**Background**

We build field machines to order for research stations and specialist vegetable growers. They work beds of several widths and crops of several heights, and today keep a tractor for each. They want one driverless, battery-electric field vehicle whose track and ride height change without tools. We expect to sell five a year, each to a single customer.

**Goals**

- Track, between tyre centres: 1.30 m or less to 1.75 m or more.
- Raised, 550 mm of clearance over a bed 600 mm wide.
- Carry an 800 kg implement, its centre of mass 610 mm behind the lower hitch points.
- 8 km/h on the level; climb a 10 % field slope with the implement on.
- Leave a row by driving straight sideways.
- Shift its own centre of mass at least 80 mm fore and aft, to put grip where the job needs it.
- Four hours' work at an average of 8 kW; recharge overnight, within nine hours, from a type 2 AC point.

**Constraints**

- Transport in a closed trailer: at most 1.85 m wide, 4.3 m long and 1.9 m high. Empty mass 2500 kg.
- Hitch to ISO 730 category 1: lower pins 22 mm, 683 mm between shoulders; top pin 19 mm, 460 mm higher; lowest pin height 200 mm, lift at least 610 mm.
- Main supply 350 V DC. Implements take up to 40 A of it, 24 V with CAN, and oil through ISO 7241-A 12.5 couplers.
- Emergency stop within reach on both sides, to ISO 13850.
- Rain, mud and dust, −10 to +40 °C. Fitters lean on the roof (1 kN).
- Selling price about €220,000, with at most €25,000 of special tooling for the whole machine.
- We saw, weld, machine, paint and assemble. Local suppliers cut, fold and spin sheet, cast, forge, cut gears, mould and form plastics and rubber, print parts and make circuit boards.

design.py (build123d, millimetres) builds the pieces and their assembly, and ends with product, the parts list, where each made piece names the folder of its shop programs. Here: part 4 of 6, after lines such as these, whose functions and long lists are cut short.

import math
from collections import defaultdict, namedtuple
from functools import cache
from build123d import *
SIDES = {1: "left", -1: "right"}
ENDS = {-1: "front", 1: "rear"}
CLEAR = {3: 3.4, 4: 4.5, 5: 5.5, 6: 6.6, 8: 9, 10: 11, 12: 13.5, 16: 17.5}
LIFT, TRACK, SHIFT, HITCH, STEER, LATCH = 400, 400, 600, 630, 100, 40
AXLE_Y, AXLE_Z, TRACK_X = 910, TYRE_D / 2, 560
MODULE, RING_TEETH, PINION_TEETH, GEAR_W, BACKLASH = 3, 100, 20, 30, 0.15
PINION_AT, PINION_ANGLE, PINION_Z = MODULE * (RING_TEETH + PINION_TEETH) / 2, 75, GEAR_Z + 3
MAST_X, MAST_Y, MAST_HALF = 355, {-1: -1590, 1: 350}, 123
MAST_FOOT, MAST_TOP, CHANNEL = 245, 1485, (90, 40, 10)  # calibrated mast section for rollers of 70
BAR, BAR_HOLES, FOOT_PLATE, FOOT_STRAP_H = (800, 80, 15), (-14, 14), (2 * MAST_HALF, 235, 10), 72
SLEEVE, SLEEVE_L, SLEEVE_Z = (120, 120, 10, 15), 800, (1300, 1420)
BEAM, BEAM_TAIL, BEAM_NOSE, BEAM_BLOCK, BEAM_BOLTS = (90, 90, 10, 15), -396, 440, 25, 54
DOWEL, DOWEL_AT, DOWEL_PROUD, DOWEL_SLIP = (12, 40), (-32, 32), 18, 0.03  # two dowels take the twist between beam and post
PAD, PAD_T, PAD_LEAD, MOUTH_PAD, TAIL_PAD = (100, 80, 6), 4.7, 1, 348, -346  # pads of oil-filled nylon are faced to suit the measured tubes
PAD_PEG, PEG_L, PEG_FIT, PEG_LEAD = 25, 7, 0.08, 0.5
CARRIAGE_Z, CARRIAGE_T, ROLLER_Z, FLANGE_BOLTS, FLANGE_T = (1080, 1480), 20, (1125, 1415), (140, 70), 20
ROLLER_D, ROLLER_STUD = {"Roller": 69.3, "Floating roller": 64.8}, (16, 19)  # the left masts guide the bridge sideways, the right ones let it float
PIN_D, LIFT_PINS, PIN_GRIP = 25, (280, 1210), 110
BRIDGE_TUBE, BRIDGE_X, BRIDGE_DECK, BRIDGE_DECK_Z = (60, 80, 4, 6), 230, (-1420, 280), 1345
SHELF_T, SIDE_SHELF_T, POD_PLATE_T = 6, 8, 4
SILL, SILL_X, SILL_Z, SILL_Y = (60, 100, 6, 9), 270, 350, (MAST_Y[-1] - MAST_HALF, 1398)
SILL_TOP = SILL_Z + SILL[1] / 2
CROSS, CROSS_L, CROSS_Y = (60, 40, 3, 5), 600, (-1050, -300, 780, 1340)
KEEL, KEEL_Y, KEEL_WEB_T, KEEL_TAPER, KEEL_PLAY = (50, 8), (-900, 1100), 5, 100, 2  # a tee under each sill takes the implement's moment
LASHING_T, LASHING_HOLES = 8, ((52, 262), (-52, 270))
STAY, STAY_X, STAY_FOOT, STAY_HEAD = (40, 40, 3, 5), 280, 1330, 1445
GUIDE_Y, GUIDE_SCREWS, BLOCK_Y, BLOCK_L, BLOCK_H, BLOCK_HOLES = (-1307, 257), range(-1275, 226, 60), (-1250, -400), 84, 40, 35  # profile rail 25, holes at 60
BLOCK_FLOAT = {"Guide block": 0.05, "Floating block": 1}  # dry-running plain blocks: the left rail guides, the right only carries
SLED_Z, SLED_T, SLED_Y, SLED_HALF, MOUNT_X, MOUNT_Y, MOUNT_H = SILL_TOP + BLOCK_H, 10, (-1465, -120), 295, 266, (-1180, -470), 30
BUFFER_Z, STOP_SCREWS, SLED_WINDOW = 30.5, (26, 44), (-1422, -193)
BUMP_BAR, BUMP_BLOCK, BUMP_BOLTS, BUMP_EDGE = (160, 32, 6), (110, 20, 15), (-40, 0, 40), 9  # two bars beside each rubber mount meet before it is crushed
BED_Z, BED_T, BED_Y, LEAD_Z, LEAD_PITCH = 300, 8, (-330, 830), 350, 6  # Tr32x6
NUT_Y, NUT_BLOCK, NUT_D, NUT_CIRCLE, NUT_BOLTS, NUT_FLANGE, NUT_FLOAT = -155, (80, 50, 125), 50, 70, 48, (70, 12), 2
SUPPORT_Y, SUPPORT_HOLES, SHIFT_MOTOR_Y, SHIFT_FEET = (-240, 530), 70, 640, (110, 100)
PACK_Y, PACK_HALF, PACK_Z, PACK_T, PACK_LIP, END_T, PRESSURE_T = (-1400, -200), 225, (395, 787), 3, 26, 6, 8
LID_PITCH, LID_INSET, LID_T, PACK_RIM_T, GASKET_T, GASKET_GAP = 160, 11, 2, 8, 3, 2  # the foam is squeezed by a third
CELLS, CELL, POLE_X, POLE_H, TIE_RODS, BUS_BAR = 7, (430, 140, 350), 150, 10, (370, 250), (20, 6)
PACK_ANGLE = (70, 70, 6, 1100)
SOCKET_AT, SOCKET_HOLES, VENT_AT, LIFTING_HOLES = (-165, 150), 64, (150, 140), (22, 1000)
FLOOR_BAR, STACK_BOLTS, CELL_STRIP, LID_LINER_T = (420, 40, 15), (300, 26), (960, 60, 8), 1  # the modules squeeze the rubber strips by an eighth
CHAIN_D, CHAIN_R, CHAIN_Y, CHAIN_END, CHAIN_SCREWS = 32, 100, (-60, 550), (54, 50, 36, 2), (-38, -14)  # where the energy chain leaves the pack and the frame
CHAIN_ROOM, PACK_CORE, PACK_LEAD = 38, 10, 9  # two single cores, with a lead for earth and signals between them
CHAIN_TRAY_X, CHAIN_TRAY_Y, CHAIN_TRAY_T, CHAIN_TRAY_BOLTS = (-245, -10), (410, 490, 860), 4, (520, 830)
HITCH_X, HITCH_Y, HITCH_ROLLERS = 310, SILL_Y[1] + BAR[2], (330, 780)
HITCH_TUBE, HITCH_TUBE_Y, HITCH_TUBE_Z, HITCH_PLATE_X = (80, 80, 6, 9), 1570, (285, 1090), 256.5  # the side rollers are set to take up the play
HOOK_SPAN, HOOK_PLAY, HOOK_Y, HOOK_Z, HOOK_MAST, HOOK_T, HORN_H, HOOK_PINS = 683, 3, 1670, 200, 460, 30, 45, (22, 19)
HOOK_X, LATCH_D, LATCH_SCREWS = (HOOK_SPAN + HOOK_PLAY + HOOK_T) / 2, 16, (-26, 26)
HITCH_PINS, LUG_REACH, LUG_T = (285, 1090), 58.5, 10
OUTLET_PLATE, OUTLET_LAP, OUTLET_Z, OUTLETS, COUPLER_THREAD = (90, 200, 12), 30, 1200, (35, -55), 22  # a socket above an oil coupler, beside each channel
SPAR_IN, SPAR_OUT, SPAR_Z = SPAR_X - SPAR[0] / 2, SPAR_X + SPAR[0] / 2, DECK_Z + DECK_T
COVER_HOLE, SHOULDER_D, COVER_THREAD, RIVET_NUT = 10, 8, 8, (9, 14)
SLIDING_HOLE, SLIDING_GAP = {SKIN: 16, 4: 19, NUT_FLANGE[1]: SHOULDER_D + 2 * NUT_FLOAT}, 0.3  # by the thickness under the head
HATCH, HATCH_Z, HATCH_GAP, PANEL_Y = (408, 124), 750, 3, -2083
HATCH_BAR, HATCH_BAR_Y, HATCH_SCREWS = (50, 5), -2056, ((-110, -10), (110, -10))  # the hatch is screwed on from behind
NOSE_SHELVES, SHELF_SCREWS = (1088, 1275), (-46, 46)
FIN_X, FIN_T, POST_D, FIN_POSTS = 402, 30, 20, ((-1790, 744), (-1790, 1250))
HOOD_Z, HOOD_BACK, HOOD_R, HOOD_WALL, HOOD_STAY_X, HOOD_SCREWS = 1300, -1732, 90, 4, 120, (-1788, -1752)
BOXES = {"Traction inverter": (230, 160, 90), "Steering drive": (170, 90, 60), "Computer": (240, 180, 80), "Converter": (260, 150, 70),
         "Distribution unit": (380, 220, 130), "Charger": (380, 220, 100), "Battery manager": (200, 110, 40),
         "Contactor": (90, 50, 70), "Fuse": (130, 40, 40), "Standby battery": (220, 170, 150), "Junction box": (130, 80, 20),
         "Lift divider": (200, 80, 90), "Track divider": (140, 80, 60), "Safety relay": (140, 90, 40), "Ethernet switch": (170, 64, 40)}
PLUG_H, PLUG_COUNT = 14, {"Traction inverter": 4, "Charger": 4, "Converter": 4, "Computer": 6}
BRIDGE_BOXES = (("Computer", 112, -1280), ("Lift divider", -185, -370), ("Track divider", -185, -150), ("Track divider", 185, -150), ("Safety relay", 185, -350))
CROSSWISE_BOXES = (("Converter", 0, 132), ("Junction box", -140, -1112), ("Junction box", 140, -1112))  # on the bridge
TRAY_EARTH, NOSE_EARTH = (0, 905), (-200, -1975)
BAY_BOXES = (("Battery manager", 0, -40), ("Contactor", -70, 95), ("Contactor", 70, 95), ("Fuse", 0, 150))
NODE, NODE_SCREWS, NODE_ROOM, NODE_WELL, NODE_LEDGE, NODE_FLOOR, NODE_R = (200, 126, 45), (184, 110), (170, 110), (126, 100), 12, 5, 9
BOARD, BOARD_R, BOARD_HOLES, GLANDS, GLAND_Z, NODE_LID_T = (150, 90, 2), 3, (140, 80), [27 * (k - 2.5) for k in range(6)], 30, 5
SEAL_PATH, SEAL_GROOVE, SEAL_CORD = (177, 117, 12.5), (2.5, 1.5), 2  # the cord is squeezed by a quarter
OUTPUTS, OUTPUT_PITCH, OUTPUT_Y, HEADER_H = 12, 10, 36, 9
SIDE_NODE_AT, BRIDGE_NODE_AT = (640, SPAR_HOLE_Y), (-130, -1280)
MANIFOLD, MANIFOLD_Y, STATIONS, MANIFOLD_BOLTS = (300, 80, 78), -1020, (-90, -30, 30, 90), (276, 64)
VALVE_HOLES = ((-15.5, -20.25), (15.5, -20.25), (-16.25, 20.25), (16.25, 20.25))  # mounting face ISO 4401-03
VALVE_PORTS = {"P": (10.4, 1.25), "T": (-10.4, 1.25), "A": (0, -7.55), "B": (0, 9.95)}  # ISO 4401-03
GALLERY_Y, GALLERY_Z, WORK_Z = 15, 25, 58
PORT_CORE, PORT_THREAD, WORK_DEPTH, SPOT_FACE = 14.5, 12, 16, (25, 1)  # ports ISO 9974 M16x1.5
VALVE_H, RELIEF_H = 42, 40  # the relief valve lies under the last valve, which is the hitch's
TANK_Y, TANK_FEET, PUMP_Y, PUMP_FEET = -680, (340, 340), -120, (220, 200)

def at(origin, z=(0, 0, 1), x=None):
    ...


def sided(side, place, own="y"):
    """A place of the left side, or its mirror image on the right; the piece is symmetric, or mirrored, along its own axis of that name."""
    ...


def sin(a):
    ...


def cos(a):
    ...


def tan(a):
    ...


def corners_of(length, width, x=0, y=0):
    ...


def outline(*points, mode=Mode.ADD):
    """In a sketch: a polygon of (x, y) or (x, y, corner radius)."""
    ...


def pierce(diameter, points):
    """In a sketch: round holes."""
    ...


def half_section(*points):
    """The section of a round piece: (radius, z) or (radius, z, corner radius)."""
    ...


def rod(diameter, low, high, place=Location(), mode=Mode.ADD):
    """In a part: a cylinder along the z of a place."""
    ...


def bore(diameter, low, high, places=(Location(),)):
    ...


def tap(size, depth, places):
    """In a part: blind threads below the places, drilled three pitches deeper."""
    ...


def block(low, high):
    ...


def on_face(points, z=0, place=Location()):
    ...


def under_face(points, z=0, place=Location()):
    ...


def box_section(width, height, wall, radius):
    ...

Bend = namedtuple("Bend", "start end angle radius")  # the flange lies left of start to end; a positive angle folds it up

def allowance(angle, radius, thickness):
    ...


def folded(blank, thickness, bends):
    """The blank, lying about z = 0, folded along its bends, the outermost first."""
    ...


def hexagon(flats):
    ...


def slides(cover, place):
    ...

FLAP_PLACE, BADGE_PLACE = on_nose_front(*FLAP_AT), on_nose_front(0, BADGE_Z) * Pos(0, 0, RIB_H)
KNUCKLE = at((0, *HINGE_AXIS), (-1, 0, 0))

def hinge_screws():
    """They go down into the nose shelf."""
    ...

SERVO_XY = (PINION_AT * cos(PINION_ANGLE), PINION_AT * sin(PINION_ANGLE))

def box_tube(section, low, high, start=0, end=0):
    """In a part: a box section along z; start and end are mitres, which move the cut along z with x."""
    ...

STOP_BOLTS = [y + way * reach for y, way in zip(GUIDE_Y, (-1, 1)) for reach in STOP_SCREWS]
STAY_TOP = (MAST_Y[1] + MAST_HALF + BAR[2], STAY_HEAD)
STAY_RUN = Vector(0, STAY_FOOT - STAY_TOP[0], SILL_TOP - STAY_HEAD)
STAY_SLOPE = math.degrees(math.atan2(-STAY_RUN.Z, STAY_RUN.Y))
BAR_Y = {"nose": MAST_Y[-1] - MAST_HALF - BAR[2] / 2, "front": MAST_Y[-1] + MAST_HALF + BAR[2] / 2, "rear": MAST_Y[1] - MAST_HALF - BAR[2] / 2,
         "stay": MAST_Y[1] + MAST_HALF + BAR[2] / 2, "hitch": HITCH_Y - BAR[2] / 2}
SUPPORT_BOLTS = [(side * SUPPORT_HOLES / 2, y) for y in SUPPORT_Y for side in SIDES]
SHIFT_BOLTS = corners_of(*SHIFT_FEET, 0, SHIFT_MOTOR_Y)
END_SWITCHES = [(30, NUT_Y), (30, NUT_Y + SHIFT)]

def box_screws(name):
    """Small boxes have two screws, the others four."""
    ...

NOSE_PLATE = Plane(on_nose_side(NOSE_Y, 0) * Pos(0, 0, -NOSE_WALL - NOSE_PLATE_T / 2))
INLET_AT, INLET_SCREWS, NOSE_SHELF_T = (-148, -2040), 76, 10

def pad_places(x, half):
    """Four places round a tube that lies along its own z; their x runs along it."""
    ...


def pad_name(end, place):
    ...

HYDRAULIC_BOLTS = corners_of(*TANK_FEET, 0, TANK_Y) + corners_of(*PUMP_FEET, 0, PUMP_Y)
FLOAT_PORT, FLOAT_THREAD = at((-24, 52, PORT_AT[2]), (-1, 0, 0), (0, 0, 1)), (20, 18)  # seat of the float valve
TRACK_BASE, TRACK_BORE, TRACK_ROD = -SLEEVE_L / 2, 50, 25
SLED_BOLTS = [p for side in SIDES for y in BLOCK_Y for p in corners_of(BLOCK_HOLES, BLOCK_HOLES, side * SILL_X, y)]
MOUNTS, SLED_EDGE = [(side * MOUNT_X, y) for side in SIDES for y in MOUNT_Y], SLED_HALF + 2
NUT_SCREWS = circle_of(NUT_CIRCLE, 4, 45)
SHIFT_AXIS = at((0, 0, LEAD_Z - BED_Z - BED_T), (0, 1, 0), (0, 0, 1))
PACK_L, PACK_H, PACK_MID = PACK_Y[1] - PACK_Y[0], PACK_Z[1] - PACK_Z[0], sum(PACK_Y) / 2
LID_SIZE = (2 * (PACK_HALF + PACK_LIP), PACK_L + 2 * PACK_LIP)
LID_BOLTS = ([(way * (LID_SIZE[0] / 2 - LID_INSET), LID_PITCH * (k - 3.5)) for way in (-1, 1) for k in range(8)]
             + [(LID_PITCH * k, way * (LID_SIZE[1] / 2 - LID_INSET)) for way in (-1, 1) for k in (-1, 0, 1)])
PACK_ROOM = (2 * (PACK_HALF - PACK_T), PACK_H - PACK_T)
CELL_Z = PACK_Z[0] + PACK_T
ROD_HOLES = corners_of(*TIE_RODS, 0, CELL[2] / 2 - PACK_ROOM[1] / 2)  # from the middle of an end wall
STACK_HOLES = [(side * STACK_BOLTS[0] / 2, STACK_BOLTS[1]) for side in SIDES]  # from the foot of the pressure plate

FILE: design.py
def make_stack_foot():
    half, reach = STACK_BOLTS[0] / 2 + 20, STACK_BOLTS[1] + 22
    with BuildPart() as foot:
        with BuildSketch():
            outline((-half, 0), (half, 0), (half, reach, 6), (-half, reach, 6))
            with Locations(*STACK_HOLES):
                SlotCenterToCenter(8, CLEAR[10], rotation=90, mode=Mode.SUBTRACT)
        extrude(amount=PRESSURE_T)
    return foot.part


def make_floor_bar():  # holds the rear end of the cell stack
    with BuildPart() as bar:
        with BuildSketch():
            with Locations((0, STACK_BOLTS[1])):
                RectangleRounded(*FLOOR_BAR[:2], 4)
            pierce(10, STACK_HOLES)
        extrude(amount=FLOOR_BAR[2])
    return bar.part


def make_cell_strip():
    with BuildPart() as strip:
        Box(*CELL_STRIP)
    return strip.part


def make_lid_liner():  # insulates the lid from the bus bars
    with BuildPart() as liner:
        with BuildSketch():
            RectangleRounded(CELL[0], PACK_L - 30, 10)
        extrude(amount=LID_LINER_T)
    return liner.part


CHAIN_TOP = CELL_Z + PACK_ROOM[1] / 2 + SOCKET_AT[1]
CHAIN_SEATS = [Pos(SOCKET_AT[0], y, z - CHAIN_END[2] / 2) for y, z in zip(CHAIN_Y, (CHAIN_TOP, CHAIN_TOP - 2 * CHAIN_R))]
CHAIN_HOLES = [(0, y) for y in CHAIN_SCREWS]


def make_chain_end():
    width, length, height, wall = CHAIN_END
    with BuildPart() as link:
        add(block((-width / 2, -length, 0), (width / 2, 0, height)))
        add(block((-CHAIN_ROOM / 2, -length, wall), (CHAIN_ROOM / 2, 0, height)), mode=Mode.SUBTRACT)
        bore(CLEAR[5], 0, wall, on_face(CHAIN_HOLES))
    return link.part


def make_chain_arm():
    _, tip, top = CHAIN_SEATS[0].position
    heel = tip - CHAIN_END[1]
    with BuildPart() as arm:
        with BuildSketch():
            outline((PACK_Y[1], top - 70), (heel, top - 70, 30), (tip, top - 30, 10), (tip, top), (heel, top), (heel, top - 25, 10), (PACK_Y[1], top - 25))
        extrude(amount=5, both=True)
        tap(5, 10, [at((tip + y, top, 0), (0, 1, 0)) for y in CHAIN_SCREWS])
    return arm.part


def chain_tray_blank():
    """A floor, a web and a foot on the right sill."""
    (web, edge), (front, start, end), thickness = CHAIN_TRAY_X, CHAIN_TRAY_Y, CHAIN_TRAY_T
    setback, arc = 2 * thickness, allowance(90, thickness, thickness)
    upper = web + setback - arc / 2
    lower = upper - arc - (CHAIN_SEATS[1].position.Z - SILL_TOP - 2 * setback)
    holes = lower - arc / 2 - (SILL_X + web - thickness)
    with BuildSketch() as blank:
        outline((edge, front, 10), (edge, end, 10), (holes - 20, end, 6), (holes - 20, start, 6), (web + 35, start, 6), (web + 35, front, 10))
        pierce(CLEAR[6], [(holes, y) for y in CHAIN_TRAY_BOLTS])
        pierce(5, [(SOCKET_AT[0], CHAIN_Y[1] + y) for y in CHAIN_SCREWS])
    return blank.sketch, thickness, [Bend((x, start), (x, end), angle, thickness) for x, angle in ((lower, 90), (upper, -90))]


def make_chain_tray():  # the chain and its cables lie on it, clear of the lead screw
    with BuildPart() as tray:
        add(folded(*chain_tray_blank()))
    return tray.part


def pack_cover(thickness, hole, opening=True):
    with BuildPart() as cover:
        with BuildSketch():
            RectangleRounded(*LID_SIZE, 10)
            if opening:
                RectangleRounded(PACK_ROOM[0], PACK_L - 2 * END_T + 2, 6, mode=Mode.SUBTRACT)
            pierce(hole, LID_BOLTS)
        extrude(amount=thickness)
    return cover.part


def make_pack_rim():  # the lid's screws lie outside the sealed room
    return pack_cover(PACK_RIM_T, 6)


def make_pack_gasket():
    return pack_cover(GASKET_T, COVER_HOLE)


def make_pack_lid():
    return pack_cover(LID_T, COVER_HOLE, False)


def make_pack_vent():
    with BuildPart() as vent:
        rod(12, -8, 0)
        extrude(hexagon(17), 7)
    return vent.part


def make_pack_angle():
    width, height, wall, length = PACK_ANGLE
    with BuildPart() as angle:
        with BuildSketch():
            outline((0, 0), (width, 0), (width, wall), (wall, wall), (wall, height), (0, height))
        extrude(amount=length / 2, both=True)
        bore(CLEAR[10], -wall, 0, [at((MOUNT_X - PACK_HALF, 0, y - sum(MOUNT_Y) / 2), (0, -1, 0)) for y in MOUNT_Y])
        bore(LIFTING_HOLES[0], -wall, 0, [at((MOUNT_X - PACK_HALF, 0, way * LIFTING_HOLES[1] / 2), (0, -1, 0)) for way in (-1, 1)])
    return angle.part


def make_cell_module():
    with BuildPart() as module:
        Box(*CELL, align=(Align.CENTER, Align.CENTER, Align.MIN))
        chamfer(module.edges().filter_by(Axis.Y), 6)
        bore(CLEAR[10], -CELL[1], CELL[1], [at((x, 0, z), (0, 1, 0)) for x, z in corners_of(*TIE_RODS, 0, CELL[2] / 2)])
        for place in on_face([(-POLE_X, 0), (POLE_X, 0)], CELL[2]):
            rod(24, 0, POLE_H, place)
            bore(8, POLE_H - 14, POLE_H, [place])
    return module.part


def make_bus_bar():
    with BuildPart() as bar:
        with BuildSketch():
            RectangleRounded(BUS_BAR[0], CELL[1] + 28, 4)
            pierce(CLEAR[8], [(0, -CELL[1] / 2), (0, CELL[1] / 2)])
        extrude(amount=BUS_BAR[1] / 2, both=True)
    return bar.part


def make_cable_lug():
    with BuildPart() as lug:
        add(block((-10, -10, 0), (10, 16, BUS_BAR[1])))
        rod(12, 14, 36, at((0, 0, 6.5), (0, 1, 0)))
        bore(CLEAR[8], 0, BUS_BAR[1])
    return lug.part


TIE_ROD_L, SEALING_WASHER = 1020, 1.5


def make_tie_rod():
    with BuildPart() as tie:
        rod(10, -TIE_ROD_L, 0)
    return tie.part


def make_pack_socket():
    with BuildPart() as socket:
        with BuildSketch():
            RectangleRounded(SOCKET_HOLES + 20, 56, 8)
            pierce(CLEAR[6], [(side * SOCKET_HOLES / 2, 0) for side in SIDES])
        extrude(amount=6)
        rod(41, -24, 40)
    return socket.part


# ======================================================================= hitch

HITCH_ROLLER_Y, HITCH_PIN_Y, HITCH_FACE = HITCH_Y + CHANNEL[0] / 2, HITCH_Y + LUG_REACH, HITCH_TUBE_Y - HITCH_TUBE[0] / 2


def make_hitch_plate():
    low, high = HITCH_TUBE_Z[0] - HITCH_TUBE[0] / 2, HITCH_TUBE_Z[1] + HITCH_TUBE[0] / 2
    with BuildPart() as plate:
        with BuildSketch():
            outline((HITCH_Y + 8, low, 20), (HITCH_FACE, low, 10), (HITCH_FACE, high, 4), (HITCH_FACE - 50, high, 15), (HITCH_Y + 8, HITCH_ROLLERS[1] + 60, 60))
            pierce(ROLLER_STUD[0], [(HITCH_ROLLER_Y, z) for z in HITCH_ROLLERS])
        extrude(amount=CARRIAGE_T / 2, both=True)
    return plate.part


def make_hitch_tube(length=2 * HOOK_X - HOOK_T):
    with BuildPart() as tube:
        box_tube(HITCH_TUBE, -length / 2, length / 2)
    return tube.part


def hook_mouth(z, pin):
    """The seat of a pin, with a lead-in from above: corners from the rear forward."""
    radius, top = pin / 2 + 0.25, z + HORN_H
    rear = [(radius + 9, top, 3), (radius, top - 15), (radius, z - radius, radius - 0.2)]
    return [(HOOK_Y + way * y, *rest) for way in (1, -1) for y, *rest in rear[::way]]


HOOK_FRONT, HOOK_REAR, LATCH_Z = HITCH_FACE - 10, HOOK_Y + 48, HOOK_Z + (HOOK_PINS[0] + LATCH_D) / 2 + 1


def make_lower_hook():
    """The latch's bolt runs through both horns, close over the pin, so that the hook itself takes the uplift."""
    low, top, neck = HOOK_Z - 45, HITCH_TUBE_Z[0] + HITCH_TUBE[0] / 2 + 10, HITCH_FACE + HITCH_TUBE[0] + 10
    with BuildPart() as hook:
        with BuildSketch():
            outline((HOOK_FRONT, low + 22, 6), (neck, low, 40), (HOOK_REAR, low, 45), (HOOK_REAR, HOOK_Z + HORN_H, 8), *hook_mouth(HOOK_Z, HOOK_PINS[0]),
                    (neck + 14, HOOK_Z + HORN_H, 8), (neck, top, 10), (HOOK_FRONT, top, 10))
        extrude(amount=HOOK_T / 2, both=True)
        bore(LATCH_D + 0.5, HOOK_FRONT, HOOK_REAR, [at((0, LATCH_Z, 0), (1, 0, 0))])
        tap(6, 14, [at((HOOK_FRONT, LATCH_Z + z, 0), (-1, 0, 0)) for z in LATCH_SCREWS])
    return hook.part


def make_top_hook():
    """It stands between the two tubes."""
    z, front, rear = HOOK_Z + HOOK_MAST, HITCH_FACE + HITCH_TUBE[3], HITCH_FACE + HITCH_TUBE[0] - HITCH_TUBE[3]
    low, high = HITCH_TUBE_Z[0] + HITCH_TUBE[0] / 2, HITCH_TUBE_Z[1] - HITCH_TUBE[0] / 2
    with BuildPart() as hook:
        with BuildSketch():
            outline((front, high), (front, low), (rear, low), (rear, z - 80, 40), (HOOK_REAR, z - 45, 40), (HOOK_REAR, z + HORN_H, 6), *hook_mouth(z, HOOK_PINS[1]), (rear, z + HORN_H, 20), (rear, high))
        extrude(amount=HOOK_T / 2, both=True)
    return hook.part


def make_cylinder_lug():
    with BuildPart() as lug:
        with BuildSketch():
            outline((-LUG_REACH, -30), (28, -28, 26), (28, 28, 26), (-LUG_REACH, 30))
            pierce(PIN_D, [(0, 0)])
        extrude(amount=LUG_T / 2, both=True)
    return lug.part


LATCH_HOLES, LATCH_FLANGE, PLUNGER, LATCH_MOTOR = [(0, z) for z in LATCH_SCREWS], 8, (20, 10, 30), (32, 33, 76)


def make_latch_body():
    """Its gearmotor lies beside the bolt, and turns the screw in it through a pair of gears."""
    size, start, end = PLUNGER
    (motor, aside, length), gears = LATCH_MOTOR, end + LATCH + 12
    with BuildPart() as latch:
        with BuildSketch():
            RectangleRounded(HOOK_T, 2 * LATCH_SCREWS[1] + 16, 4)
            pierce(CLEAR[6], LATCH_HOLES)
        extrude(amount=LATCH_FLANGE)
        add(block((-HOOK_T / 2, -17, 0), (HOOK_T / 2, 17, gears)))
        with BuildSketch(Plane.XY.offset(gears)):
            outline((-HOOK_T / 2, -17), (aside + 17, -17, 16), (aside + 17, 17, 16), (-HOOK_T / 2, 17))
        extrude(amount=16)
        rod(motor, gears - length, gears, Pos(aside, 0))
        bore(size + 0.1, start, end + LATCH)
        bore(LATCH_D + 0.1, 0, start)
    return latch.part


def make_latch_bolt():
    (size, start, end), radius = PLUNGER, LATCH_D / 2
    tip = HOOK_FRONT - HOOK_Y + HOOK_PINS[0] / 2 + 2 - LATCH
    with BuildPart() as bolt:
        revolve(half_section((0, tip), (radius - 2, tip), (radius, tip + 3), (radius, start), (size / 2, start), (size / 2, end), (0, end)), Axis.Z)
    return bolt.part


def make_float_valve():  # switched on, it bypasses the load-holding valve, and the implement follows the ground
    with BuildPart() as valve:
        rod(FLOAT_THREAD[0], 1 - FLOAT_THREAD[1], 0)
        extrude(hexagon(24), 10)
        revolve(half_section((0, 10), (18, 10), (18, 54, 2), (9, 54), (9, 62, 2), (0, 62)), Axis.Z)
    return valve.part


OUTLET_SCREWS = [(0, OUTLETS[0] + way * SOCKET_HOLES / 2) for way in (-1, 1)]


def make_outlet_plate():
    width, height, thickness = OUTLET_PLATE
    with BuildPart() as plate:
        with BuildSketch():
            with Locations((OUTLET_LAP / 2, 0)):
                RectangleRounded(width + OUTLET_LAP, height, 6)
            pierce(42, [(0, OUTLETS[0])])
            pierce(6, OUTLET_SCREWS)
            pierce(COUPLER_THREAD, [(0, OUTLETS[1])])
        extrude(amount=thickness / 2, both=True)
    return plate.part


def make_oil_coupler():  # ISO 7241-A, size 12.5
    with BuildPart() as coupler:
        rod(COUPLER_THREAD, -24, 0)
        extrude(hexagon(30), 10)
        revolve(half_section((0, 10), (15, 10), (15, 26), (19, 28), (19, 58, 2), (10.3, 58), (10.3, 34), (0, 34)), Axis.Z)
    return coupler.part


# ======================================================================= hydraulics and electrics

def footed(feet, hole, thickness=8):
    """In a part: a foot plate with its four holes."""
    with BuildSketch() as foot:
        RectangleRounded(feet[0] + 24, feet[1] + 24, 8)
        pierce(hole, corners_of(*feet))
    extrude(foot.sketch, thickness)


def make_oil_tank():
    with BuildPart() as tank:
        footed(TANK_FEET, CLEAR[8])
        with BuildSketch(Plane.XY.offset(8)):
            RectangleRounded(310, 360, 30)
        extrude(amount=250)
        rod(50, 258, 290, Pos(70, -90))  # filler
        rod(90, 258, 320, Pos(-50, 80))  # return filter
    return tank.part


PUMP_AXIS = at((0, 0, 112), (0, 1, 0), (1, 0, 0))
PUMP_FACE, PUMP_L, PUMP_SCREWS = at((0, -230, 112), (0, -1, 0), (1, 0, 0)), 85, [(0, -42), (0, 42)]


def make_pump_motor():
    with BuildPart() as motor:
        footed(PUMP_FEET, CLEAR[8])
        add(block((-60, -100, 8), (60, 100, 50)))
        rod(180, -150, 170, PUMP_AXIS)
        rod(130, -230, -150, PUMP_AXIS)
        add(block((-70, -110, 190), (70, 110, 260)))  # its inverter
        bore(8, -20, 0, on_face(PUMP_SCREWS, 0, PUMP_FACE))
    return motor.part


def make_gear_pump():
    with BuildPart() as pump:
        with BuildSketch():
            SlotOverall(110, 84, rotation=90)
            pierce(CLEAR[8], PUMP_SCREWS)
        extrude(amount=PUMP_L)
    return pump.part


def valve_screws(x):
    return [(x + u, y) for u, y in VALVE_HOLES]


def work_ports(x):
    return [at((x, way * (MANIFOLD[1] / 2 - SPOT_FACE[1]), WORK_Z), (0, way, 0)) for way in (-1, 1)]


def gallery_ports(end):
    return [at((end * (MANIFOLD[0] / 2 - SPOT_FACE[1]), way * GALLERY_Y, GALLERY_Z), (end, 0, 0)) for way in (-1, 1)]


def all_ports():
    return gallery_ports(-1) + gallery_ports(1) + [port for x in STATIONS for port in work_ports(x)]


def valve_drillings(x):
    """Mouth, diameter and depth: P and T slant down to the galleries, A and B meet the bores of the side ports."""
    rows = []
    for name, way in (("P", -1), ("T", 1)):
        mouth = Vector(x + VALVE_PORTS[name][0], VALVE_PORTS[name][1], MANIFOLD[2])
        run = mouth - Vector(mouth.X, way * GALLERY_Y, GALLERY_Z)
        rows.append((at(mouth, run), 6, round(run.length)))
    for name, port in zip("AB", work_ports(x)):
        y = VALVE_PORTS[name][1]
        rows += [(Pos(x, y, MANIFOLD[2]), 6, MANIFOLD[2] - WORK_Z), (port, 8, round(abs(port.position.Y - y) + 4))]
    return rows


def make_manifold():
    length, _, height = MANIFOLD
    with BuildPart() as manifold:
        Box(*MANIFOLD, align=(Align.CENTER, Align.CENTER, Align.MIN))
        bore(CLEAR[8], 0, height, on_face(corners_of(*MANIFOLD_BOLTS)))
        bore(PORT_CORE, -length, 0, gallery_ports(1))
        bore(SPOT_FACE[0], 0, SPOT_FACE[1], all_ports())
        bore(16, -PORT_THREAD, 0, all_ports())
        for x in STATIONS:
            tap(5, 10, on_face(valve_screws(x), height))
            for mouth, size, depth in valve_drillings(x) + [(port, PORT_CORE, WORK_DEPTH) for port in work_ports(x)]:
                revolve(mouth * half_section((0, 2), (size / 2, 2), (size / 2, -depth), (0, -depth - size / 2 / tan(59))), Axis(mouth), mode=Mode.SUBTRACT)
    return manifold.part


def make_port_plug():
    with BuildPart() as plug:
        rod(16, -10, 0)
        rod(21, 0, 4)
        extrude(Pos(0, 0, 4) * hexagon(8), -7, mode=Mode.SUBTRACT)
    return plug.part


def make_valve_section():
    with BuildPart() as valve:
        Box(46, 70, VALVE_H, align=(Align.CENTER, Align.CENTER, Align.MIN))
        rod(40, -100, 100, at((0, 0, 23), (0, 1, 0)))
        add(block((-9, -85, 40), (9, 85, 62)))
        bore(CLEAR[5], 0, 50, on_face(valve_screws(0)))
        bore(9, VALVE_H, 50, on_face(valve_screws(0)))
    return valve.part


def make_relief_valve():  # sandwich plate ISO 4401-03
    with BuildPart() as valve:
        with BuildSketch():
            Rectangle(46, 70)
            pierce(CLEAR[5], valve_screws(0))
            pierce(6, VALVE_PORTS.values())
        extrude(amount=RELIEF_H)
        for way in (-1, 1):
            cartridge = at((0, way * 35, RELIEF_H / 2), (0, way, 0))
            extrude(cartridge * hexagon(22), 14)
            rod(14, 14, 40, cartridge)
    return valve.part


@cache
def make_box(name):
    """A bought unit in a case on a foot; its plugs or ports sit on the top."""
    length, width, height = BOXES[name]
    with BuildPart() as unit:
        with BuildSketch():
            RectangleRounded(width, length, 6)
            pierce(CLEAR[6], box_screws(name))
        extrude(amount=6)
        with BuildSketch():
            RectangleRounded(width - 4, length - 40, 8)
        extrude(amount=height)
        if width >= 100:
            add([block((x - 3, 35 - length / 2, height - 8), (x + 3, 0, height)) for x in range(20 - width // 2, width // 2 - 15, 15)], mode=Mode.SUBTRACT)
        for x, y in box_plugs(name):
            rod(18, height, height + PLUG_H, Pos(x, y))
    return unit.part


def box_plugs(name):
    length, width, _ = BOXES[name]
    if name == "Distribution unit":
        return [(26 * (k - 3.5), length / 2 - back) for back in (140, 40) for k in range(8)] + [(26 * (3.5 - k), length / 2 - 90) for k in (0, 1, 3, 7)]
    if name.endswith("divider") or name == "Ethernet switch":
        return [(18 * way, y) for y in range(40 - length // 2, length // 2 - 39, 30) for way in (-1, 1)]
    if name == "Junction box":
        return [(24 * i, 26 * j) for j in (-1, 0, 1) for i in (-1, 0, 1)]
    count = PLUG_COUNT.get(name, 3)
    return [(0, way * (length / 2 - 32)) for way in (-1, 1)] if width < 60 else [((width - 40) * (k / (count - 1) - 0.5), length / 2 - 40) for k in range(count)]


GLAND_PLACES = [at((x, -NODE[1] / 2, GLAND_Z), (0, -1, 0)) for x in GLANDS] + [at((-NODE[0] / 2, -25, GLAND_Z), (-1, 0, 0))]


def make_node_case():
    length, width, height = NODE
    with BuildPart() as case:
        with BuildSketch():
            RectangleRounded(length, width, 8)
            pierce(CLEAR[5], corners_of(*NODE_SCREWS))
        extrude(amount=height)
        for (size, floor) in ((NODE_ROOM, NODE_LEDGE), (NODE_WELL, NODE_FLOOR)):
            with BuildSketch(Plane.XY.offset(floor)):
                RectangleRounded(*size, NODE_R)
            extrude(amount=height, mode=Mode.SUBTRACT)
        width, depth = SEAL_GROOVE
        extrude(Pos(0, 0, height) * box_section(SEAL_PATH[0] + width, SEAL_PATH[1] + width, width, SEAL_PATH[2] + width / 2), -depth, mode=Mode.SUBTRACT)
        tap(3, 7, on_face(corners_of(*BOARD_HOLES), NODE_LEDGE))
        bore(16, -10, 0, GLAND_PLACES[:-1])
        bore(16, (NODE_ROOM[0] - length) / 2, 0, GLAND_PLACES[-1:])
    return case.part


def make_node_seal():
    with BuildSketch() as plan:
        RectangleRounded(*SEAL_PATH)
    with BuildPart() as seal:
        path = plan.sketch.wire()
        with BuildSketch(Plane(path @ 0, z_dir=path % 0)):
            Circle(SEAL_CORD / 2)
        sweep(path=path)
    return seal.part


def make_node_lid():
    with BuildPart() as lid:
        with BuildSketch():
            RectangleRounded(*NODE[:2], 8)
            pierce(CLEAR[5], corners_of(*NODE_SCREWS))
        extrude(amount=NODE_LID_T / 2, both=True)
    return lid.part


def output_x(k):
    return OUTPUT_PITCH * (k - (OUTPUTS + 1) / 2)


def make_node_board():
    with BuildPart() as board:
        with BuildSketch():
            RectangleRounded(*BOARD[:2], BOARD_R)
            pierce(3.2, corners_of(*BOARD_HOLES))
        extrude(amount=BOARD[2])
    return board.part


# ======================================================================= where the pieces go, in the order of assembly

PLACES, BODIES, JOINS = defaultdict(list), defaultdict(list, bridge=[]), []
JOINTS, STOPS, COUPLES, DRIVES, WHEELS = [], [], [], [], []
UP, DOWN, OUT, IN, FORE, AFT = (Vector(v) for v in ((0, 0, 1), (0, 0, -1), (1, 0, 0), (-1, 0, 0), (0, -1, 0), (0, 1, 0)))


def numbers(vector):
    return [round(v, 5) + 0 for v in vector]


def handed(name, side):
    return f"{SIDES[side].title()} {name.lower()}"


def lengthwise(x, y=0, z=0):
    """A plate that stands along the machine: its own x runs rearward and its own y up."""
    return at((x, y, z), OUT, AFT)


def crosswise(y, x=0, z=0):
    """A plate that stands across the machine: its own x runs outward and its own y up."""
    return at((x, y, z), FORE, OUT)


class Group:
    """What is built aside. Places and ways are given for the left side; own names the piece's axis of symmetry."""

    def __init__(self, name, body, side=1, frame=Location()):
        self.name, self.body, self.side, self.frame, self.steps = name, body, side, frame, []

    def on(self, side):
        other = Group(self.name, self.body, side, self.frame)
        other.steps = self.steps
        return other

    def aside(self, name, body=None):
        return Group(f"{self.name}, {name}", body or self.body, self.side, self.frame)

    def world(self, place, own="y"):
        return sided(self.side, self.frame * place, own)

    def turned(self, way):
        return self.world(Pos(way)).position - self.world(Location()).position

    def copy(self, name, place, own="y", body=None):
        PLACES[name].append(self.world(place, own))
        copy = f"{name}-{len(PLACES[name])}"
        BODIES[body or self.body].append(copy)
        return copy

    def step(self, copies, *moves):
        """The moves lead from the place outward."""
        moves = [self.turned(move) for move in moves]
        way = {"path": [numbers(move) for move in moves]} if len(moves) > 1 else {"from": numbers(moves[0].normalized()), "travel": round(moves[0].length)} if moves else {}
        self.steps.append({"put": list(copies), **way})
        return copies

    def put(self, name, place, *moves, own="y", body=None, **joins):
        copy, = self.step([self.copy(name, place, own, body)], *moves)
        JOINS.extend([copy, other, kind] for kind, others in joins.items() for other in others)
        return copy

    def plate(self, name, place, *moves, **joins):
        return self.put(name, place, *moves, own="z", **joins)

    def screws(self, name, places, *onward, travel=80, body=None):
        ways = defaultdict(list)
        for place in places:
            ways[tuple(numbers(Plane(place).z_dir))].append(self.copy(name, place, body=body))
        return [copy for way, copies in ways.items() for copy in self.step(copies, Vector(way) * travel, *onward)]

    def take(self, group, *moves):
        self.steps.append({"group": group.name, "steps": group.steps})
        self.step(["@" + group.name], *moves)

    def box(self, name, place, *moves, screw="Screw M6x12"):
        unit = self.put(name, place, *moves, own="x")
        self.screws(screw, on_face(box_screws(name), 6, place), travel=300)
        return unit

    def cover_screws(self, shoulder, places, travel=80, cover=None):
        self.screws(f"Cover screw {shoulder}", [place for place in places if not slides(cover, place)], travel=travel)
        self.sliding_screws(shoulder, [place for place in places if slides(cover, place)], travel)

    def sliding_screws(self, thickness, places, travel):
        self.screws(f"Sliding screw {thickness}", [place * Pos(0, 0, SLIDING_GAP) for place in places], travel=travel)

    def chain_end(self, seat):
        self.put("Chain end", seat, UP * 50)
        self.screws("Screw M5x10", on_face(CHAIN_HOLES, CHAIN_END[3], seat))

    def rivet_nuts(self, sheet, places):
        for place in places:
            self.put("Rivet nut", place, Plane(place).z_dir * 30, crimp=[sheet])

    def earth_lug(self, place, *onward):
        self.put("Earth lug", place, UP * 30, *onward)
        self.screws("Screw M6x10", [place * Pos(0, 0, 2)], *onward, travel=30)


def joint(name, kind, on, moves, place, span=None, **more):
    JOINTS.append({"name": name, "type": kind, "on": on, "moves": moves, "at": numbers(place.position), "axis": numbers(Plane(place).z_dir), **({"range": span} if span else {}), **more})


def drive(name, by, rated, peak, speed, brake=True):
    DRIVES.append({"joint": name, "by": list(by), "rated": rated, "peak": peak, "speed": speed, "brake": brake})


def cylinder_axis(name, pair, stroke, rated, peak, speed):
    STOPS.extend({"joint": name, "at": end, "between": list(pair)} for end in (0, stroke))
    drive(name, pair, rated, peak, speed)


def pinned(group, place, body, travel=PIN_GRIP + 40):
    group.screws("Short pin", [place], travel=travel, body=body)
    group.screws("Lock nut M16", under_face([(0, 0)], -PIN_GRIP - 0.3, place), travel=40, body=body)


def node_box(group, place, label, cables=len(GLAND_PLACES)):
    group, place = group.on(1), group.world(place, "x")
    box = group.aside(label)
    box.put("Node case", place)
    box.put("Node board", place * Pos(0, 0, NODE_LEDGE), UP * 60)
    box.screws("Screw M3x8", on_face(corners_of(*BOARD_HOLES), NODE_LEDGE + BOARD[2], place))
    box.screws("Cable gland", [place * gland for gland in GLAND_PLACES[:cables]], travel=30)
    box.screws("Port plug", [place * gland for gland in GLAND_PLACES[cables:]], travel=30)
    box.put("Node seal", place * Pos(0, 0, NODE[2] - SEAL_GROOVE[1] + SEAL_CORD / 2), UP * 30)
    box.put("Node lid", place * Pos(0, 0, NODE[2] + NODE_LID_T / 2), UP * 30)
    group.take(box, UP * 600)
    group.screws("Screw M5x55", on_face(corners_of(*NODE_SCREWS), NODE[2] + NODE_LID_T, place), travel=500)


# ---- Centre frame

def tie_bar_place(which, z=MAST_TOP - BAR[1] / 2):
    return crosswise(BAR_Y[which], z=z)


FOOT_BAR_Z, TRAY_TOP = MAST_FOOT + BAR[1] / 2, SILL_TOP + SHELF_T
TRAY_LUG, NOSE_LUG = Pos(*TRAY_EARTH, TRAY_TOP), Pos(*NOSE_EARTH, NOSE_SHELVES[0] + NOSE_SHELF_T / 2)
OUTLET_PLACE = at((HITCH_X + OUTLET_PLATE[0] / 2, HITCH_ROLLER_Y - CHANNEL[0] / 2, OUTLET_Z), AFT, IN)
OUTLET_SOCKET, OUTLET_COUPLER = OUTLET_PLACE * Pos(0, OUTLETS[0]) * Rot(0, 0, 90), OUTLET_PLACE * Pos(0, OUTLETS[1])
FLOAT_VALVE = at((0, HITCH_PIN_Y, HITCH_PINS[0]), UP, IN) * FLOAT_PORT


def lug_places(z, way):
    return [at((side * (PIN_GRIP - LUG_T) / 2, HITCH_PIN_Y, z), OUT, way) for side in SIDES]


def centre_frame():
    frame, sills, backs = Group("centre frame", "centre"), {}, []
    sill_place = at((SILL_X, 0, SILL_Z), AFT, OUT)
    sills[1] = frame.put("Sill", sill_place, own="x")
    crosses = [frame.put("Cross tube", lengthwise(0, y, SILL_Z - (SILL[1] + CROSS[1]) / 2), DOWN * 100, weld=[sills[1]]) for y in CROSS_Y]
    sills[-1] = frame.on(-1).put("Sill", sill_place, UP * 200, own="x", weld=crosses)
    frame.put("Drive bed", Pos(0, 0, BED_Z + BED_T / 2), UP * 200, weld=crosses[1:3])
    frame.put("Tray", Pos(0, 0, SILL_TOP + SHELF_T / 2), UP * 100, weld=sills.values())
    for side in SIDES:
        half = frame.on(side)
        web = half.plate("Keel web", lengthwise(SILL_X), DOWN * 100, weld=[sills[side]])
        half.put("Keel", at((SILL_X, 0, MAST_FOOT + KEEL[1] / 2), AFT, OUT), DOWN * 100, own="x", weld=[web])
        for y in MAST_Y.values():
            reach = (CHANNEL[0] + FOOT_PLATE[2]) / 2
            foot = half.plate("Foot plate", lengthwise(MAST_X - reach, y), OUT * 200, weld=[sills[side]])
            channels = [half.put("Mast channel", at((MAST_X, y + way * MAST_HALF, MAST_FOOT), UP, IN * way), OUT * 300, own="x", weld=[foot]) for way in (-1, 1)]
            half.plate("Foot strap", lengthwise(MAST_X + reach, y), OUT * 100, weld=channels)
            if y < 0:
                half.plate("Fin lug", lengthwise(FIN_X - LUG_T / 2), FORE * 100, weld=channels[:1])
        backs.append(channels[1])
    stay_bar = frame.put("Welded tie bar", tie_bar_place("stay"), UP * 200, weld=backs)
    for side in SIDES:
        frame.on(side).put("Stay", at((STAY_X, *STAY_TOP), STAY_RUN, (0, sin(STAY_SLOPE), cos(STAY_SLOPE))), (UP + AFT) * 900, weld=[stay_bar, sills[side]])
    foot_bar = frame.put("Foot bar", crosswise(BAR_Y["hitch"]), AFT * 100, weld=sills.values())
    channels = [frame.on(side).put("Hitch channel", at((HITCH_X, HITCH_ROLLER_Y, MAST_FOOT), UP, AFT), AFT * 200, own="x", weld=[foot_bar]) for side in SIDES]
    frame.put("Welded tie bar", tie_bar_place("hitch"), UP * 200, weld=channels)
    for side, channel in zip(SIDES, channels):
        frame.on(side).plate("Outlet plate", OUTLET_PLACE * Pos(0, 0, -OUTLET_PLATE[2] / 2), OUT * 100, weld=[channel])
        frame.on(side).plate("Lashing lug", lengthwise((CROSS_L + LASHING_T) / 2, CROSS_Y[0]), OUT * 100, weld=[crosses[0], sills[side]])
    for place in lug_places(HITCH_PINS[0], AFT):
        frame.put("Cylinder lug", place, AFT * 200, weld=[foot_bar])
    return frame


def nose_frame():
    frame = Group("nose frame", "centre")
    left = frame.plate("Nose plate", NOSE_PLATE.location)
    shelves = [frame.put("Nose shelf", Pos(0, 0, z), IN * 700, weld=[left]) for z in NOSE_SHELVES]
    plates = {1: left, -1: frame.on(-1).plate("Nose plate", NOSE_PLATE.location, OUT * 100, weld=shelves)}
    for z in (FOOT_BAR_Z, MAST_TOP - BAR[1] / 2):
        frame.put("Bolted tie bar", tie_bar_place("nose", z), AFT * 100, weld=plates.values())
    for side in SIDES:
        frame.on(side).plate("Hood stay", lengthwise(HOOD_STAY_X), UP * 400, weld=shelves[1:])
        frame.on(side).put("Fin post", lengthwise(FIN_X, *FIN_POSTS[1]), OUT * 200, weld=[plates[side]])
    frame.put("Hatch bar", crosswise(HATCH_BAR_Y + HATCH_BAR[1] / 2, z=HATCH_Z), AFT * 150, DOWN * 700, weld=plates.values())
    inlet = Pos(*INLET_AT, NOSE_SHELVES[0] - NOSE_SHELF_T / 2)
    frame.put("Charge inlet", inlet, FORE * 300)
    frame.screws("Screw M6x16", under_face([(way * INLET_SCREWS / 2, 0) for way in (-1, 1)], -6, inlet), FORE * 300, travel=30)
    frame.earth_lug(NOSE_LUG, AFT * 200)
    hinge = frame.step([frame.copy("Hinge base", FLAP_PLACE), frame.copy("Hinge leaf", FLAP_PLACE, body="charge flap")], UP * 30, FORE * 100)
    frame.screws("Screw M4x12", [FLAP_PLACE * place for place in hinge_screws()], FORE * 100, travel=30)
    joint("charge flap", "hinge", "centre", "charge flap", FLAP_PLACE * KNUCKLE, [0, 90], holds_by=hinge)
    STOPS.extend({"joint": "charge flap", "at": end, "between": [hinge[1], other]} for end, other in ((0, shelves[0]), (90, hinge[0])))
    return frame

# ---- Battery

def battery_slide(robot):
    buffers, blocks = [], []
    for side, runner in zip(SIDES, BLOCK_FLOAT):
        half = robot.on(side)
        half.put("Guide rail", Pos(SILL_X, 0, SILL_TOP), IN * 80, UP * 1300, own="x")
        half.screws("Screw M6x20", on_face([(SILL_X, y) for y in GUIDE_SCREWS], SILL_TOP + 13), travel=1300)
        blocks.append([half.put(runner, Pos(SILL_X, y, SILL_TOP), FORE * (y - GUIDE_Y[0] + BLOCK_L), UP * 1300, own="x", body="battery") for y in BLOCK_Y[::-1]][::-1])
        for end, y in zip(ENDS, GUIDE_Y):
            stop, way = half.aside(f"{ENDS[end]} {SIDES[side]} stop"), AFT * end
            stop.plate("Stop plate", at((SILL_X, y, SILL_TOP), way.cross(UP), way))
            buffers.append(stop.put("Buffer", at((SILL_X, y, SILL_TOP + BUFFER_Z), -way), -way * 30))
            half.take(stop, way * 20, IN * 80, UP * 1300)
        half.screws("Screw M6x16", on_face([(SILL_X, y) for y in STOP_BOLTS], SILL_TOP + 10), IN * 80, travel=400)
    axis, face = at((0, 0, LEAD_Z), AFT, UP), crosswise(NUT_Y - NUT_BLOCK[1] / 2, z=LEAD_Z)
    unit = Group("lead screw", "battery")
    screw, nut = unit.step([unit.copy("Lead screw", axis, body="lead screw"), unit.copy("Lead nut", face)])
    unit.put("Nut housing", face, AFT * 900)
    unit.sliding_screws(NUT_FLANGE[1], on_face(NUT_SCREWS, NUT_FLANGE[1], face), travel=150)
    for y, way in zip(SUPPORT_Y, (FORE, AFT)):
        unit.put("Screw support", Pos(0, y, BED_Z + BED_T), way * 150, body="centre")
    seat = Pos(0, SHIFT_MOTOR_Y, BED_Z + BED_T)
    motor, hub = unit.step([unit.copy("Shift motor", seat, body="centre"), unit.copy("Shift hub", seat * SHIFT_AXIS, body="lead screw")], AFT * 100)
    robot.screws("End switch", under_face(END_SWITCHES, BED_Z - 32), travel=100)
    robot.screws("End switch nut", under_face(END_SWITCHES, BED_Z), travel=100)
    robot.take(unit, UP * 300, FORE * 700, UP * 1000)
    robot.screws("Screw M8x40", on_face(SUPPORT_BOLTS, BED_Z + BED_T + 28), travel=1300)
    robot.screws("Screw M8x16", on_face(SHIFT_BOLTS, BED_Z + BED_T + 8), travel=1300)
    robot.put("Sled", Pos(0, 0, SLED_Z + SLED_T / 2), UP * 1300, body="battery")
    robot.screws("Screw M6x16", on_face(SLED_BOLTS, SLED_Z + SLED_T), travel=1300, body="battery")
    robot.screws("Screw M10x30", on_face([(side * NUT_BOLTS / 2, NUT_Y) for side in SIDES], SLED_Z + SLED_T), travel=1300, body="battery")
    robot.screws("Isolator", on_face(MOUNTS, SLED_Z + SLED_T), travel=1300, body="battery")
    robot.put("Chain tray", Pos(0, 0, CHAIN_SEATS[1].position.Z - CHAIN_TRAY_T / 2), UP * 20, AFT * 80, IN * 500)
    robot.screws("Screw M6x12", on_face([(-SILL_X, y) for y in CHAIN_TRAY_BOLTS], SILL_TOP + CHAIN_TRAY_T), IN * 200, travel=30)
    robot.chain_end(CHAIN_SEATS[1])
    joint("battery shift", "slide", "centre", "battery", at((0, NUT_Y, LEAD_Z), AFT), [0, SHIFT])
    joint("lead screw", "hinge", "centre", "lead screw", at((0, SUPPORT_Y[1], LEAD_Z), AFT))
    COUPLES.append({"follows": "lead screw", "drive": "battery shift", "ratio": -360 / LEAD_PITCH, "between": [screw, nut], "unit": True})
    STOPS.extend({"joint": "battery shift", "at": end, "between": [block, buffer]} for end, block, buffer in zip((0, SHIFT), blocks[0], buffers))
    drive("battery shift", (motor, hub), 5000, 8000, 30)


PACK_CENTRE, ANGLE_Z, POLE_Z = CELL_Z + PACK_ROOM[1] / 2, SLED_Z + SLED_T + MOUNT_H, CELL_Z + CELL[2] + POLE_H
BUMP_Z = (SLED_Z + SLED_T / 2, ANGLE_Z + PACK_ANGLE[2] + BUMP_BLOCK[1] / 2)
CELL_Y = [PACK_Y[0] + END_T + CELL[1] * (k + 0.5) for k in range(CELLS)]
BAY_Y = CELL_Y[-1] + CELL[1] / 2 + PRESSURE_T
BAY_PLACES = [at((x, BAY_Y, PACK_CENTRE + z), AFT, UP) for _, x, z in BAY_BOXES]
LUG_PLACES = [Pos(-POLE_X, CELL_Y[0], POLE_Z) * Rot(0, 0, -90), Pos(POLE_X, CELL_Y[-1], POLE_Z) * Rot(0, 0, 90)]
SOCKET_PLACE = at((SOCKET_AT[0], PACK_Y[1], PACK_CENTRE + SOCKET_AT[1]), AFT, OUT)


def battery_pack():
    pack = Group("battery pack", "battery")
    tub = pack.put("Pack tub", Pos(0, PACK_MID, PACK_Z[0] + PACK_T / 2))
    ends = [pack.put("Pack front", crosswise(PACK_Y[0] + END_T / 2, z=PACK_CENTRE), FORE * 50, weld=[tub]),
            pack.put("Pack rear", crosswise(PACK_Y[1] - END_T / 2, z=PACK_CENTRE), AFT * 50, weld=[tub])]
    pack.put("Pack rim", Pos(0, PACK_MID, PACK_Z[1]), UP * 50, weld=[tub, *ends])
    for side in SIDES:
        angle = pack.on(side).plate("Pack angle", crosswise(sum(MOUNT_Y) / 2, PACK_HALF, ANGLE_Z), OUT * 100, weld=[tub])
        for y in MOUNT_Y:
            pack.on(side).plate("Bump block", lengthwise(SLED_EDGE - BUMP_BLOCK[2] / 2, y, BUMP_Z[1]), OUT * 100, weld=[angle])
    pack.put("Floor bar", Pos(0, BAY_Y, CELL_Z), UP * 450, weld=[tub])
    pack.put("Chain arm", lengthwise(SOCKET_AT[0]), AFT * 50, weld=ends[1:])
    for side in SIDES:
        pack.on(side).plate("Cell strip", lengthwise((PACK_ROOM[0] - CELL_STRIP[2]) / 2, CELL_Y[CELLS // 2], CELL_Z + CELL[2] - CELL_STRIP[1]), IN * 20, UP * 200, glue=[tub])
    for k, y in enumerate(CELL_Y):
        pack.put("Cell module", Pos(0, y, CELL_Z) * Rot(0, 0, 180 * k), UP * 450)
    bay = pack.aside("switch bay")
    plate = bay.put("Pressure plate", crosswise(BAY_Y - PRESSURE_T / 2, z=PACK_CENTRE))
    foot = Pos(0, BAY_Y, CELL_Z + FLOOR_BAR[2])
    bay.put("Stack foot", foot, AFT * 60, weld=[plate])
    for (name, _, _), place in zip(BAY_BOXES, BAY_PLACES):
        bay.box(name, place, AFT * 200)
    pack.take(bay, UP * 450)
    front = crosswise(PACK_Y[0], z=PACK_CENTRE)
    pack.screws("Tie rod", on_face(ROD_HOLES, SEALING_WASHER + 10, front), travel=TIE_ROD_L + 20)
    pack.screws("Sealing washer", on_face(ROD_HOLES, 0, front), travel=30)
    pack.screws("Dome nut M10", on_face(ROD_HOLES, SEALING_WASHER, front), travel=30)
    for place in under_face(ROD_HOLES, PACK_Y[0] - BAY_Y, front)[::-1]:
        pack.screws("Lock nut M10", [place], UP * 450, travel=120)
    pack.screws("Bolt M10x20", on_face(STACK_HOLES, PRESSURE_T, foot), travel=450)
    for k, y in enumerate(CELL_Y[:-1]):
        pack.put("Bus bar", Pos(POLE_X * (-1) ** k, y + CELL[1] / 2, POLE_Z + BUS_BAR[1] / 2), UP * 100)
    for place in LUG_PLACES:
        pack.put("Cable lug", place, UP * 100)
    pack.screws("Screw M8x16", on_face([(side * POLE_X, y) for side in SIDES for y in CELL_Y], POLE_Z + BUS_BAR[1]), travel=100)
    pack.put("Pack socket", SOCKET_PLACE, AFT * 30, OUT * 100)
    pack.screws("Screw M6x12", on_face([(side * SOCKET_HOLES / 2, 0) for side in SIDES], 6, SOCKET_PLACE))
    pack.screws("Pack vent", [at((VENT_AT[0], PACK_Y[1], PACK_CENTRE + VENT_AT[1]), AFT)])
    pack.chain_end(CHAIN_SEATS[0])
    rim = Pos(0, PACK_MID, PACK_Z[1] + PACK_RIM_T)
    pack.put("Pack gasket", rim, UP * 30)
    lid = pack.aside("lid")
    sheet = lid.put("Pack lid", rim * Pos(0, 0, GASKET_GAP))
    lid.put("Lid liner", rim * Pos(0, 0, GASKET_GAP - LID_LINER_T), DOWN * 30, glue=[sheet])
    pack.take(lid, UP * 30)
    pack.cover_screws(GASKET_GAP + LID_T, on_face(LID_BOLTS, GASKET_GAP + LID_T, rim))
    return pack


# ---- Bridge

def sleeve_place(side, end):
    """The left beam is the upper one in front and the lower one behind."""
    return at((0, MAST_Y[end], SLEEVE_Z[side != end]), OUT * side, AFT)


DECK_TOP = BRIDGE_DECK_Z + SHELF_T
MANIFOLD_PLACE, PUMP_PLACE, BRIDGE_NODE = Pos(0, MANIFOLD_Y, DECK_TOP), Pos(0, PUMP_Y, DECK_TOP), Pos(*BRIDGE_NODE_AT, DECK_TOP) * Rot(0, 0, 90)
VALVE_PLACES = [MANIFOLD_PLACE * Pos(x, 0, MANIFOLD[2] + RELIEF_H * (x == STATIONS[-1])) for x in STATIONS]
ON_BRIDGE = [(name, Pos(x, y, DECK_TOP) * Rot(0, 0, turn)) for boxes, turn in ((BRIDGE_BOXES, 0), (CROSSWISE_BOXES, 90)) for name, x, y in boxes]


def bridge():
    frame, sleeves, lower = Group("bridge", "bridge"), {}, {}
    for end in ENDS:
        head = frame.aside(f"{ENDS[end]} head")
        lower[end] = sleeves[end, end] = head.put("Sleeve", sleeve_place(end, end))
        sleeves[-end, end] = head.put("Sleeve", sleeve_place(-end, end), UP * 150, weld=[lower[end]])
        for side in SIDES:
            plates = [head.on(side).plate("Carriage plate", Pos(way * (SLEEVE[0] + CARRIAGE_T) / 2) * crosswise(MAST_Y[end], MAST_X), way * 100, weld=[sleeves[side, end] for side in SIDES])
                      for way in (FORE, AFT)]
            for way in (IN, OUT):
                head.on(side).plate("Lift lug", Pos(way * (PIN_GRIP - LUG_T) / 2) * lengthwise(MAST_X, MAST_Y[end]), DOWN * 200, weld=plates)
        if end < 0:
            frame.take(head)
            tubes = [frame.on(side).put("Bridge tube", at((BRIDGE_X, 0, BRIDGE_DECK_Z - BRIDGE_TUBE[1] / 2), AFT, OUT), AFT * 200, own="x", weld=[lower[end]]) for side in SIDES]
        else:
            frame.take(head, AFT * 200)
            JOINS.extend([tube, lower[end], "weld"] for tube in tubes)
    frame.put("Bridge deck", Pos(0, 0, BRIDGE_DECK_Z + SHELF_T / 2), UP * 200, weld=tubes)
    for end in ENDS:
        for side, roller in zip(SIDES, ROLLER_D):
            frame.on(side).screws(roller, [at(Vector(MAST_X, MAST_Y[end], z) + way * (SLEEVE[0] / 2 + CARRIAGE_T), way) for way in (FORE, AFT) for z in ROLLER_Z], OUT * 200, travel=25)
            for place in pad_places(MOUTH_PAD, SLEEVE[0] / 2 - SLEEVE[2]):
                place = sleeve_place(side, end) * place * Rot(180, 0, 0)
                frame.put(pad_name(end, place), place, Plane(place).z_dir * (PEG_L + 2), OUT * side * 120, press=[sleeves[side, end]])
    for name, place in ON_BRIDGE:
        frame.box(name, place, UP * 300)
    node_box(frame, BRIDGE_NODE, "node box")
    valves = frame.aside("valve bank")
    valves.put("Manifold", MANIFOLD_PLACE)
    valves.put("Relief valve", VALVE_PLACES[-1] * Pos(0, 0, -RELIEF_H), UP * 100)
    for place in VALVE_PLACES:
        valves.put("Valve", place, UP * 100)
        valves.screws("Screw M5x90" if place is VALVE_PLACES[-1] else "Screw M5x50", on_face(VALVE_HOLES, VALVE_H, place), travel=120)
    frame.take(valves, UP * 300)
    frame.screws("Screw M8x100", on_face(corners_of(*MANIFOLD_BOLTS), MANIFOLD[2], MANIFOLD_PLACE), travel=200)
    frame.put("Oil tank", Pos(0, TANK_Y, DECK_TOP), UP * 400)
    pump = frame.aside("pump")
    pump.put("Pump motor", PUMP_PLACE)
    pump.put("Gear pump", PUMP_PLACE * PUMP_FACE, FORE * 60)
    pump.screws("Screw M8x100", on_face(PUMP_SCREWS, PUMP_L, PUMP_PLACE * PUMP_FACE), travel=120)
    frame.take(pump, UP * 400)
    frame.screws("Screw M8x25", on_face(HYDRAULIC_BOLTS, DECK_TOP + 8), travel=400)
    frame.screws("Lock nut M8", under_face(HYDRAULIC_BOLTS + corners_of(*MANIFOLD_BOLTS, 0, MANIFOLD_Y), BRIDGE_DECK_Z), travel=150)
    for end in ENDS:
        for side in SIDES:
            half = frame.on(side)
            pair = half.step([half.copy("Lift barrel", at((MAST_X, MAST_Y[end], LIFT_PINS[1]), DOWN, FORE), "x"),
                              half.copy("Lift rod", at((MAST_X, MAST_Y[end], LIFT_PINS[0]), DOWN, OUT), "x", "centre")], DOWN * 100, OUT * 200)
            pinned(half, at((MAST_X - PIN_GRIP / 2, MAST_Y[end], LIFT_PINS[1]), IN), "bridge")
    joint("lift", "slide", "bridge", "centre", Pos(MAST_X, MAST_Y[-1], ROLLER_Z[0]), [0, LIFT])
    cylinder_axis("lift", pair, LIFT, 72000, 72000, 30)  # four cylinders pull 18 kN each at 160 bar
    return frame


def beams(robot, side):
    body = f"{SIDES[side]} side"
    for end in ENDS:
        place, back = sleeve_place(side, end), IN * side
        beam = Group(f"{ENDS[end]} {SIDES[side]} beam", body)
        tube = beam.put("Beam", place)
        nose = beam.put("Beam block", place * Pos(0, 0, BEAM_NOSE - BEAM_BLOCK / 2), -back * 60, weld=[tube])
        for x in DOWEL_AT:
            beam.put("Dowel", place * Pos(x, 0, BEAM_NOSE + DOWEL_PROUD - DOWEL[1]), -back * 60, press=[nose])
        for pad in pad_places(TAIL_PAD, BEAM[0] / 2):
            beam.put(pad_name(end, place * pad), place * pad, Plane(place * pad).z_dir * 20, press=[tube])
        robot.take(beam, back * 1000)
        pair = robot.step([robot.copy("Track barrel", place, body="bridge"), robot.copy("Track rod", place, body=body)], back * 1000)
        robot.screws("Screw M10x40", under_face(corners_of(*FLANGE_BOLTS), TRACK_BASE - FLANGE_T, place), body="bridge")
    joint(f"{SIDES[side]} track", "slide", "bridge", body, place * Pos(0, 0, MOUTH_PAD), [0, TRACK])
    cylinder_axis(f"{SIDES[side]} track", pair, TRACK, 47000, 47000, 30)  # two cylinders pull 23.5 kN each at 160 bar


# ---- Hitch

def hitch(robot):
    carriage = Group("hitch", "hitch")
    left = carriage.plate("Hitch plate", lengthwise(HITCH_PLATE_X))
    tubes = [carriage.put(name, lengthwise(0, HITCH_TUBE_Y, z), AFT * 150, weld=[left]) for name, z in zip(("Hitch tube", "Upper hitch tube"), HITCH_TUBE_Z)]
    carriage.on(-1).plate("Hitch plate", lengthwise(HITCH_PLATE_X), FORE * 200, weld=tubes)
    carriage.put("Top hook", lengthwise(0), AFT * 300, weld=tubes)
    for place in lug_places(HITCH_PINS[1], FORE):
        carriage.put("Cylinder lug", place, FORE * 200, weld=tubes[1:])
    for side in SIDES:
        carriage.on(side).plate("Lower hook", lengthwise(HOOK_X), OUT * 60, weld=tubes[:1])
    for side in SIDES:
        half, name, seat = carriage.on(side), f"{SIDES[side]} latch", crosswise(HOOK_FRONT, HOOK_X, LATCH_Z)
        half.screws("Roller", [lengthwise(HITCH_PLATE_X + CARRIAGE_T / 2, HITCH_ROLLER_Y, z) for z in HITCH_ROLLERS], travel=120)
        latch = half.step([half.copy("Latch body", seat), half.copy("Latch bolt", seat, body=name)], FORE * 200)
        half.screws("Screw M6x20", on_face(LATCH_HOLES, LATCH_FLANGE, seat), travel=120)
        joint(name, "slide", "hitch", name, half.world(seat * Pos(0, 0, PLUNGER[1]), "x"), [0, LATCH])
        STOPS.extend({"joint": name, "at": end, "between": list(latch)} for end in (0, LATCH))
        drive(name, latch, 100, 200, 15)  # 0.2 N m at 450 rpm on a Tr8x2 screw, which locks itself
    pair = robot.step([robot.copy(name, at((0, HITCH_PIN_Y, z), UP, IN), body=body) for name, z, body in zip(("Hitch barrel", "Hitch rod"), HITCH_PINS, ("centre", "hitch"))], AFT * 200)
    robot.take(carriage, UP * 1400)
    for z, body in zip(HITCH_PINS, ("centre", "hitch")):
        pinned(robot, lengthwise(PIN_GRIP / 2, HITCH_PIN_Y, z), body)
    robot.screws("Float valve", [FLOAT_VALVE], AFT * 400, travel=30)
    for side, socket in zip(SIDES, ("Power outlet", "Data outlet")):
        half = robot.on(side)
        half.put(socket, OUTLET_SOCKET, AFT * 100)
        half.screws("Screw M6x16", on_face(OUTLET_SCREWS, 6, OUTLET_PLACE))
        half.screws("Oil coupler", [OUTLET_COUPLER])
    joint("hitch", "slide", "centre", "hitch", Pos(0, HITCH_ROLLER_Y, HITCH_ROLLERS[0]), [0, HITCH])
    cylinder_axis("hitch", pair, HITCH, 12000, 12000, 100)  # the relief valve under its valve opens at 70 bar, which protects the frame


# ---- Wheel modules

AXLE = lengthwise(0, 0, AXLE_Z)
SERVO = Pos(*SERVO_XY, SPAR_Z)
PINION_TURN = PINION_ANGLE * (1 + RING_TEETH / PINION_TEETH) + 180 + 180 / PINION_TEETH


def module_frame(side, end):
    return Pos(side * TRACK_X, end * AXLE_Y) * Rot(0, 0, 90 - 90 * side)
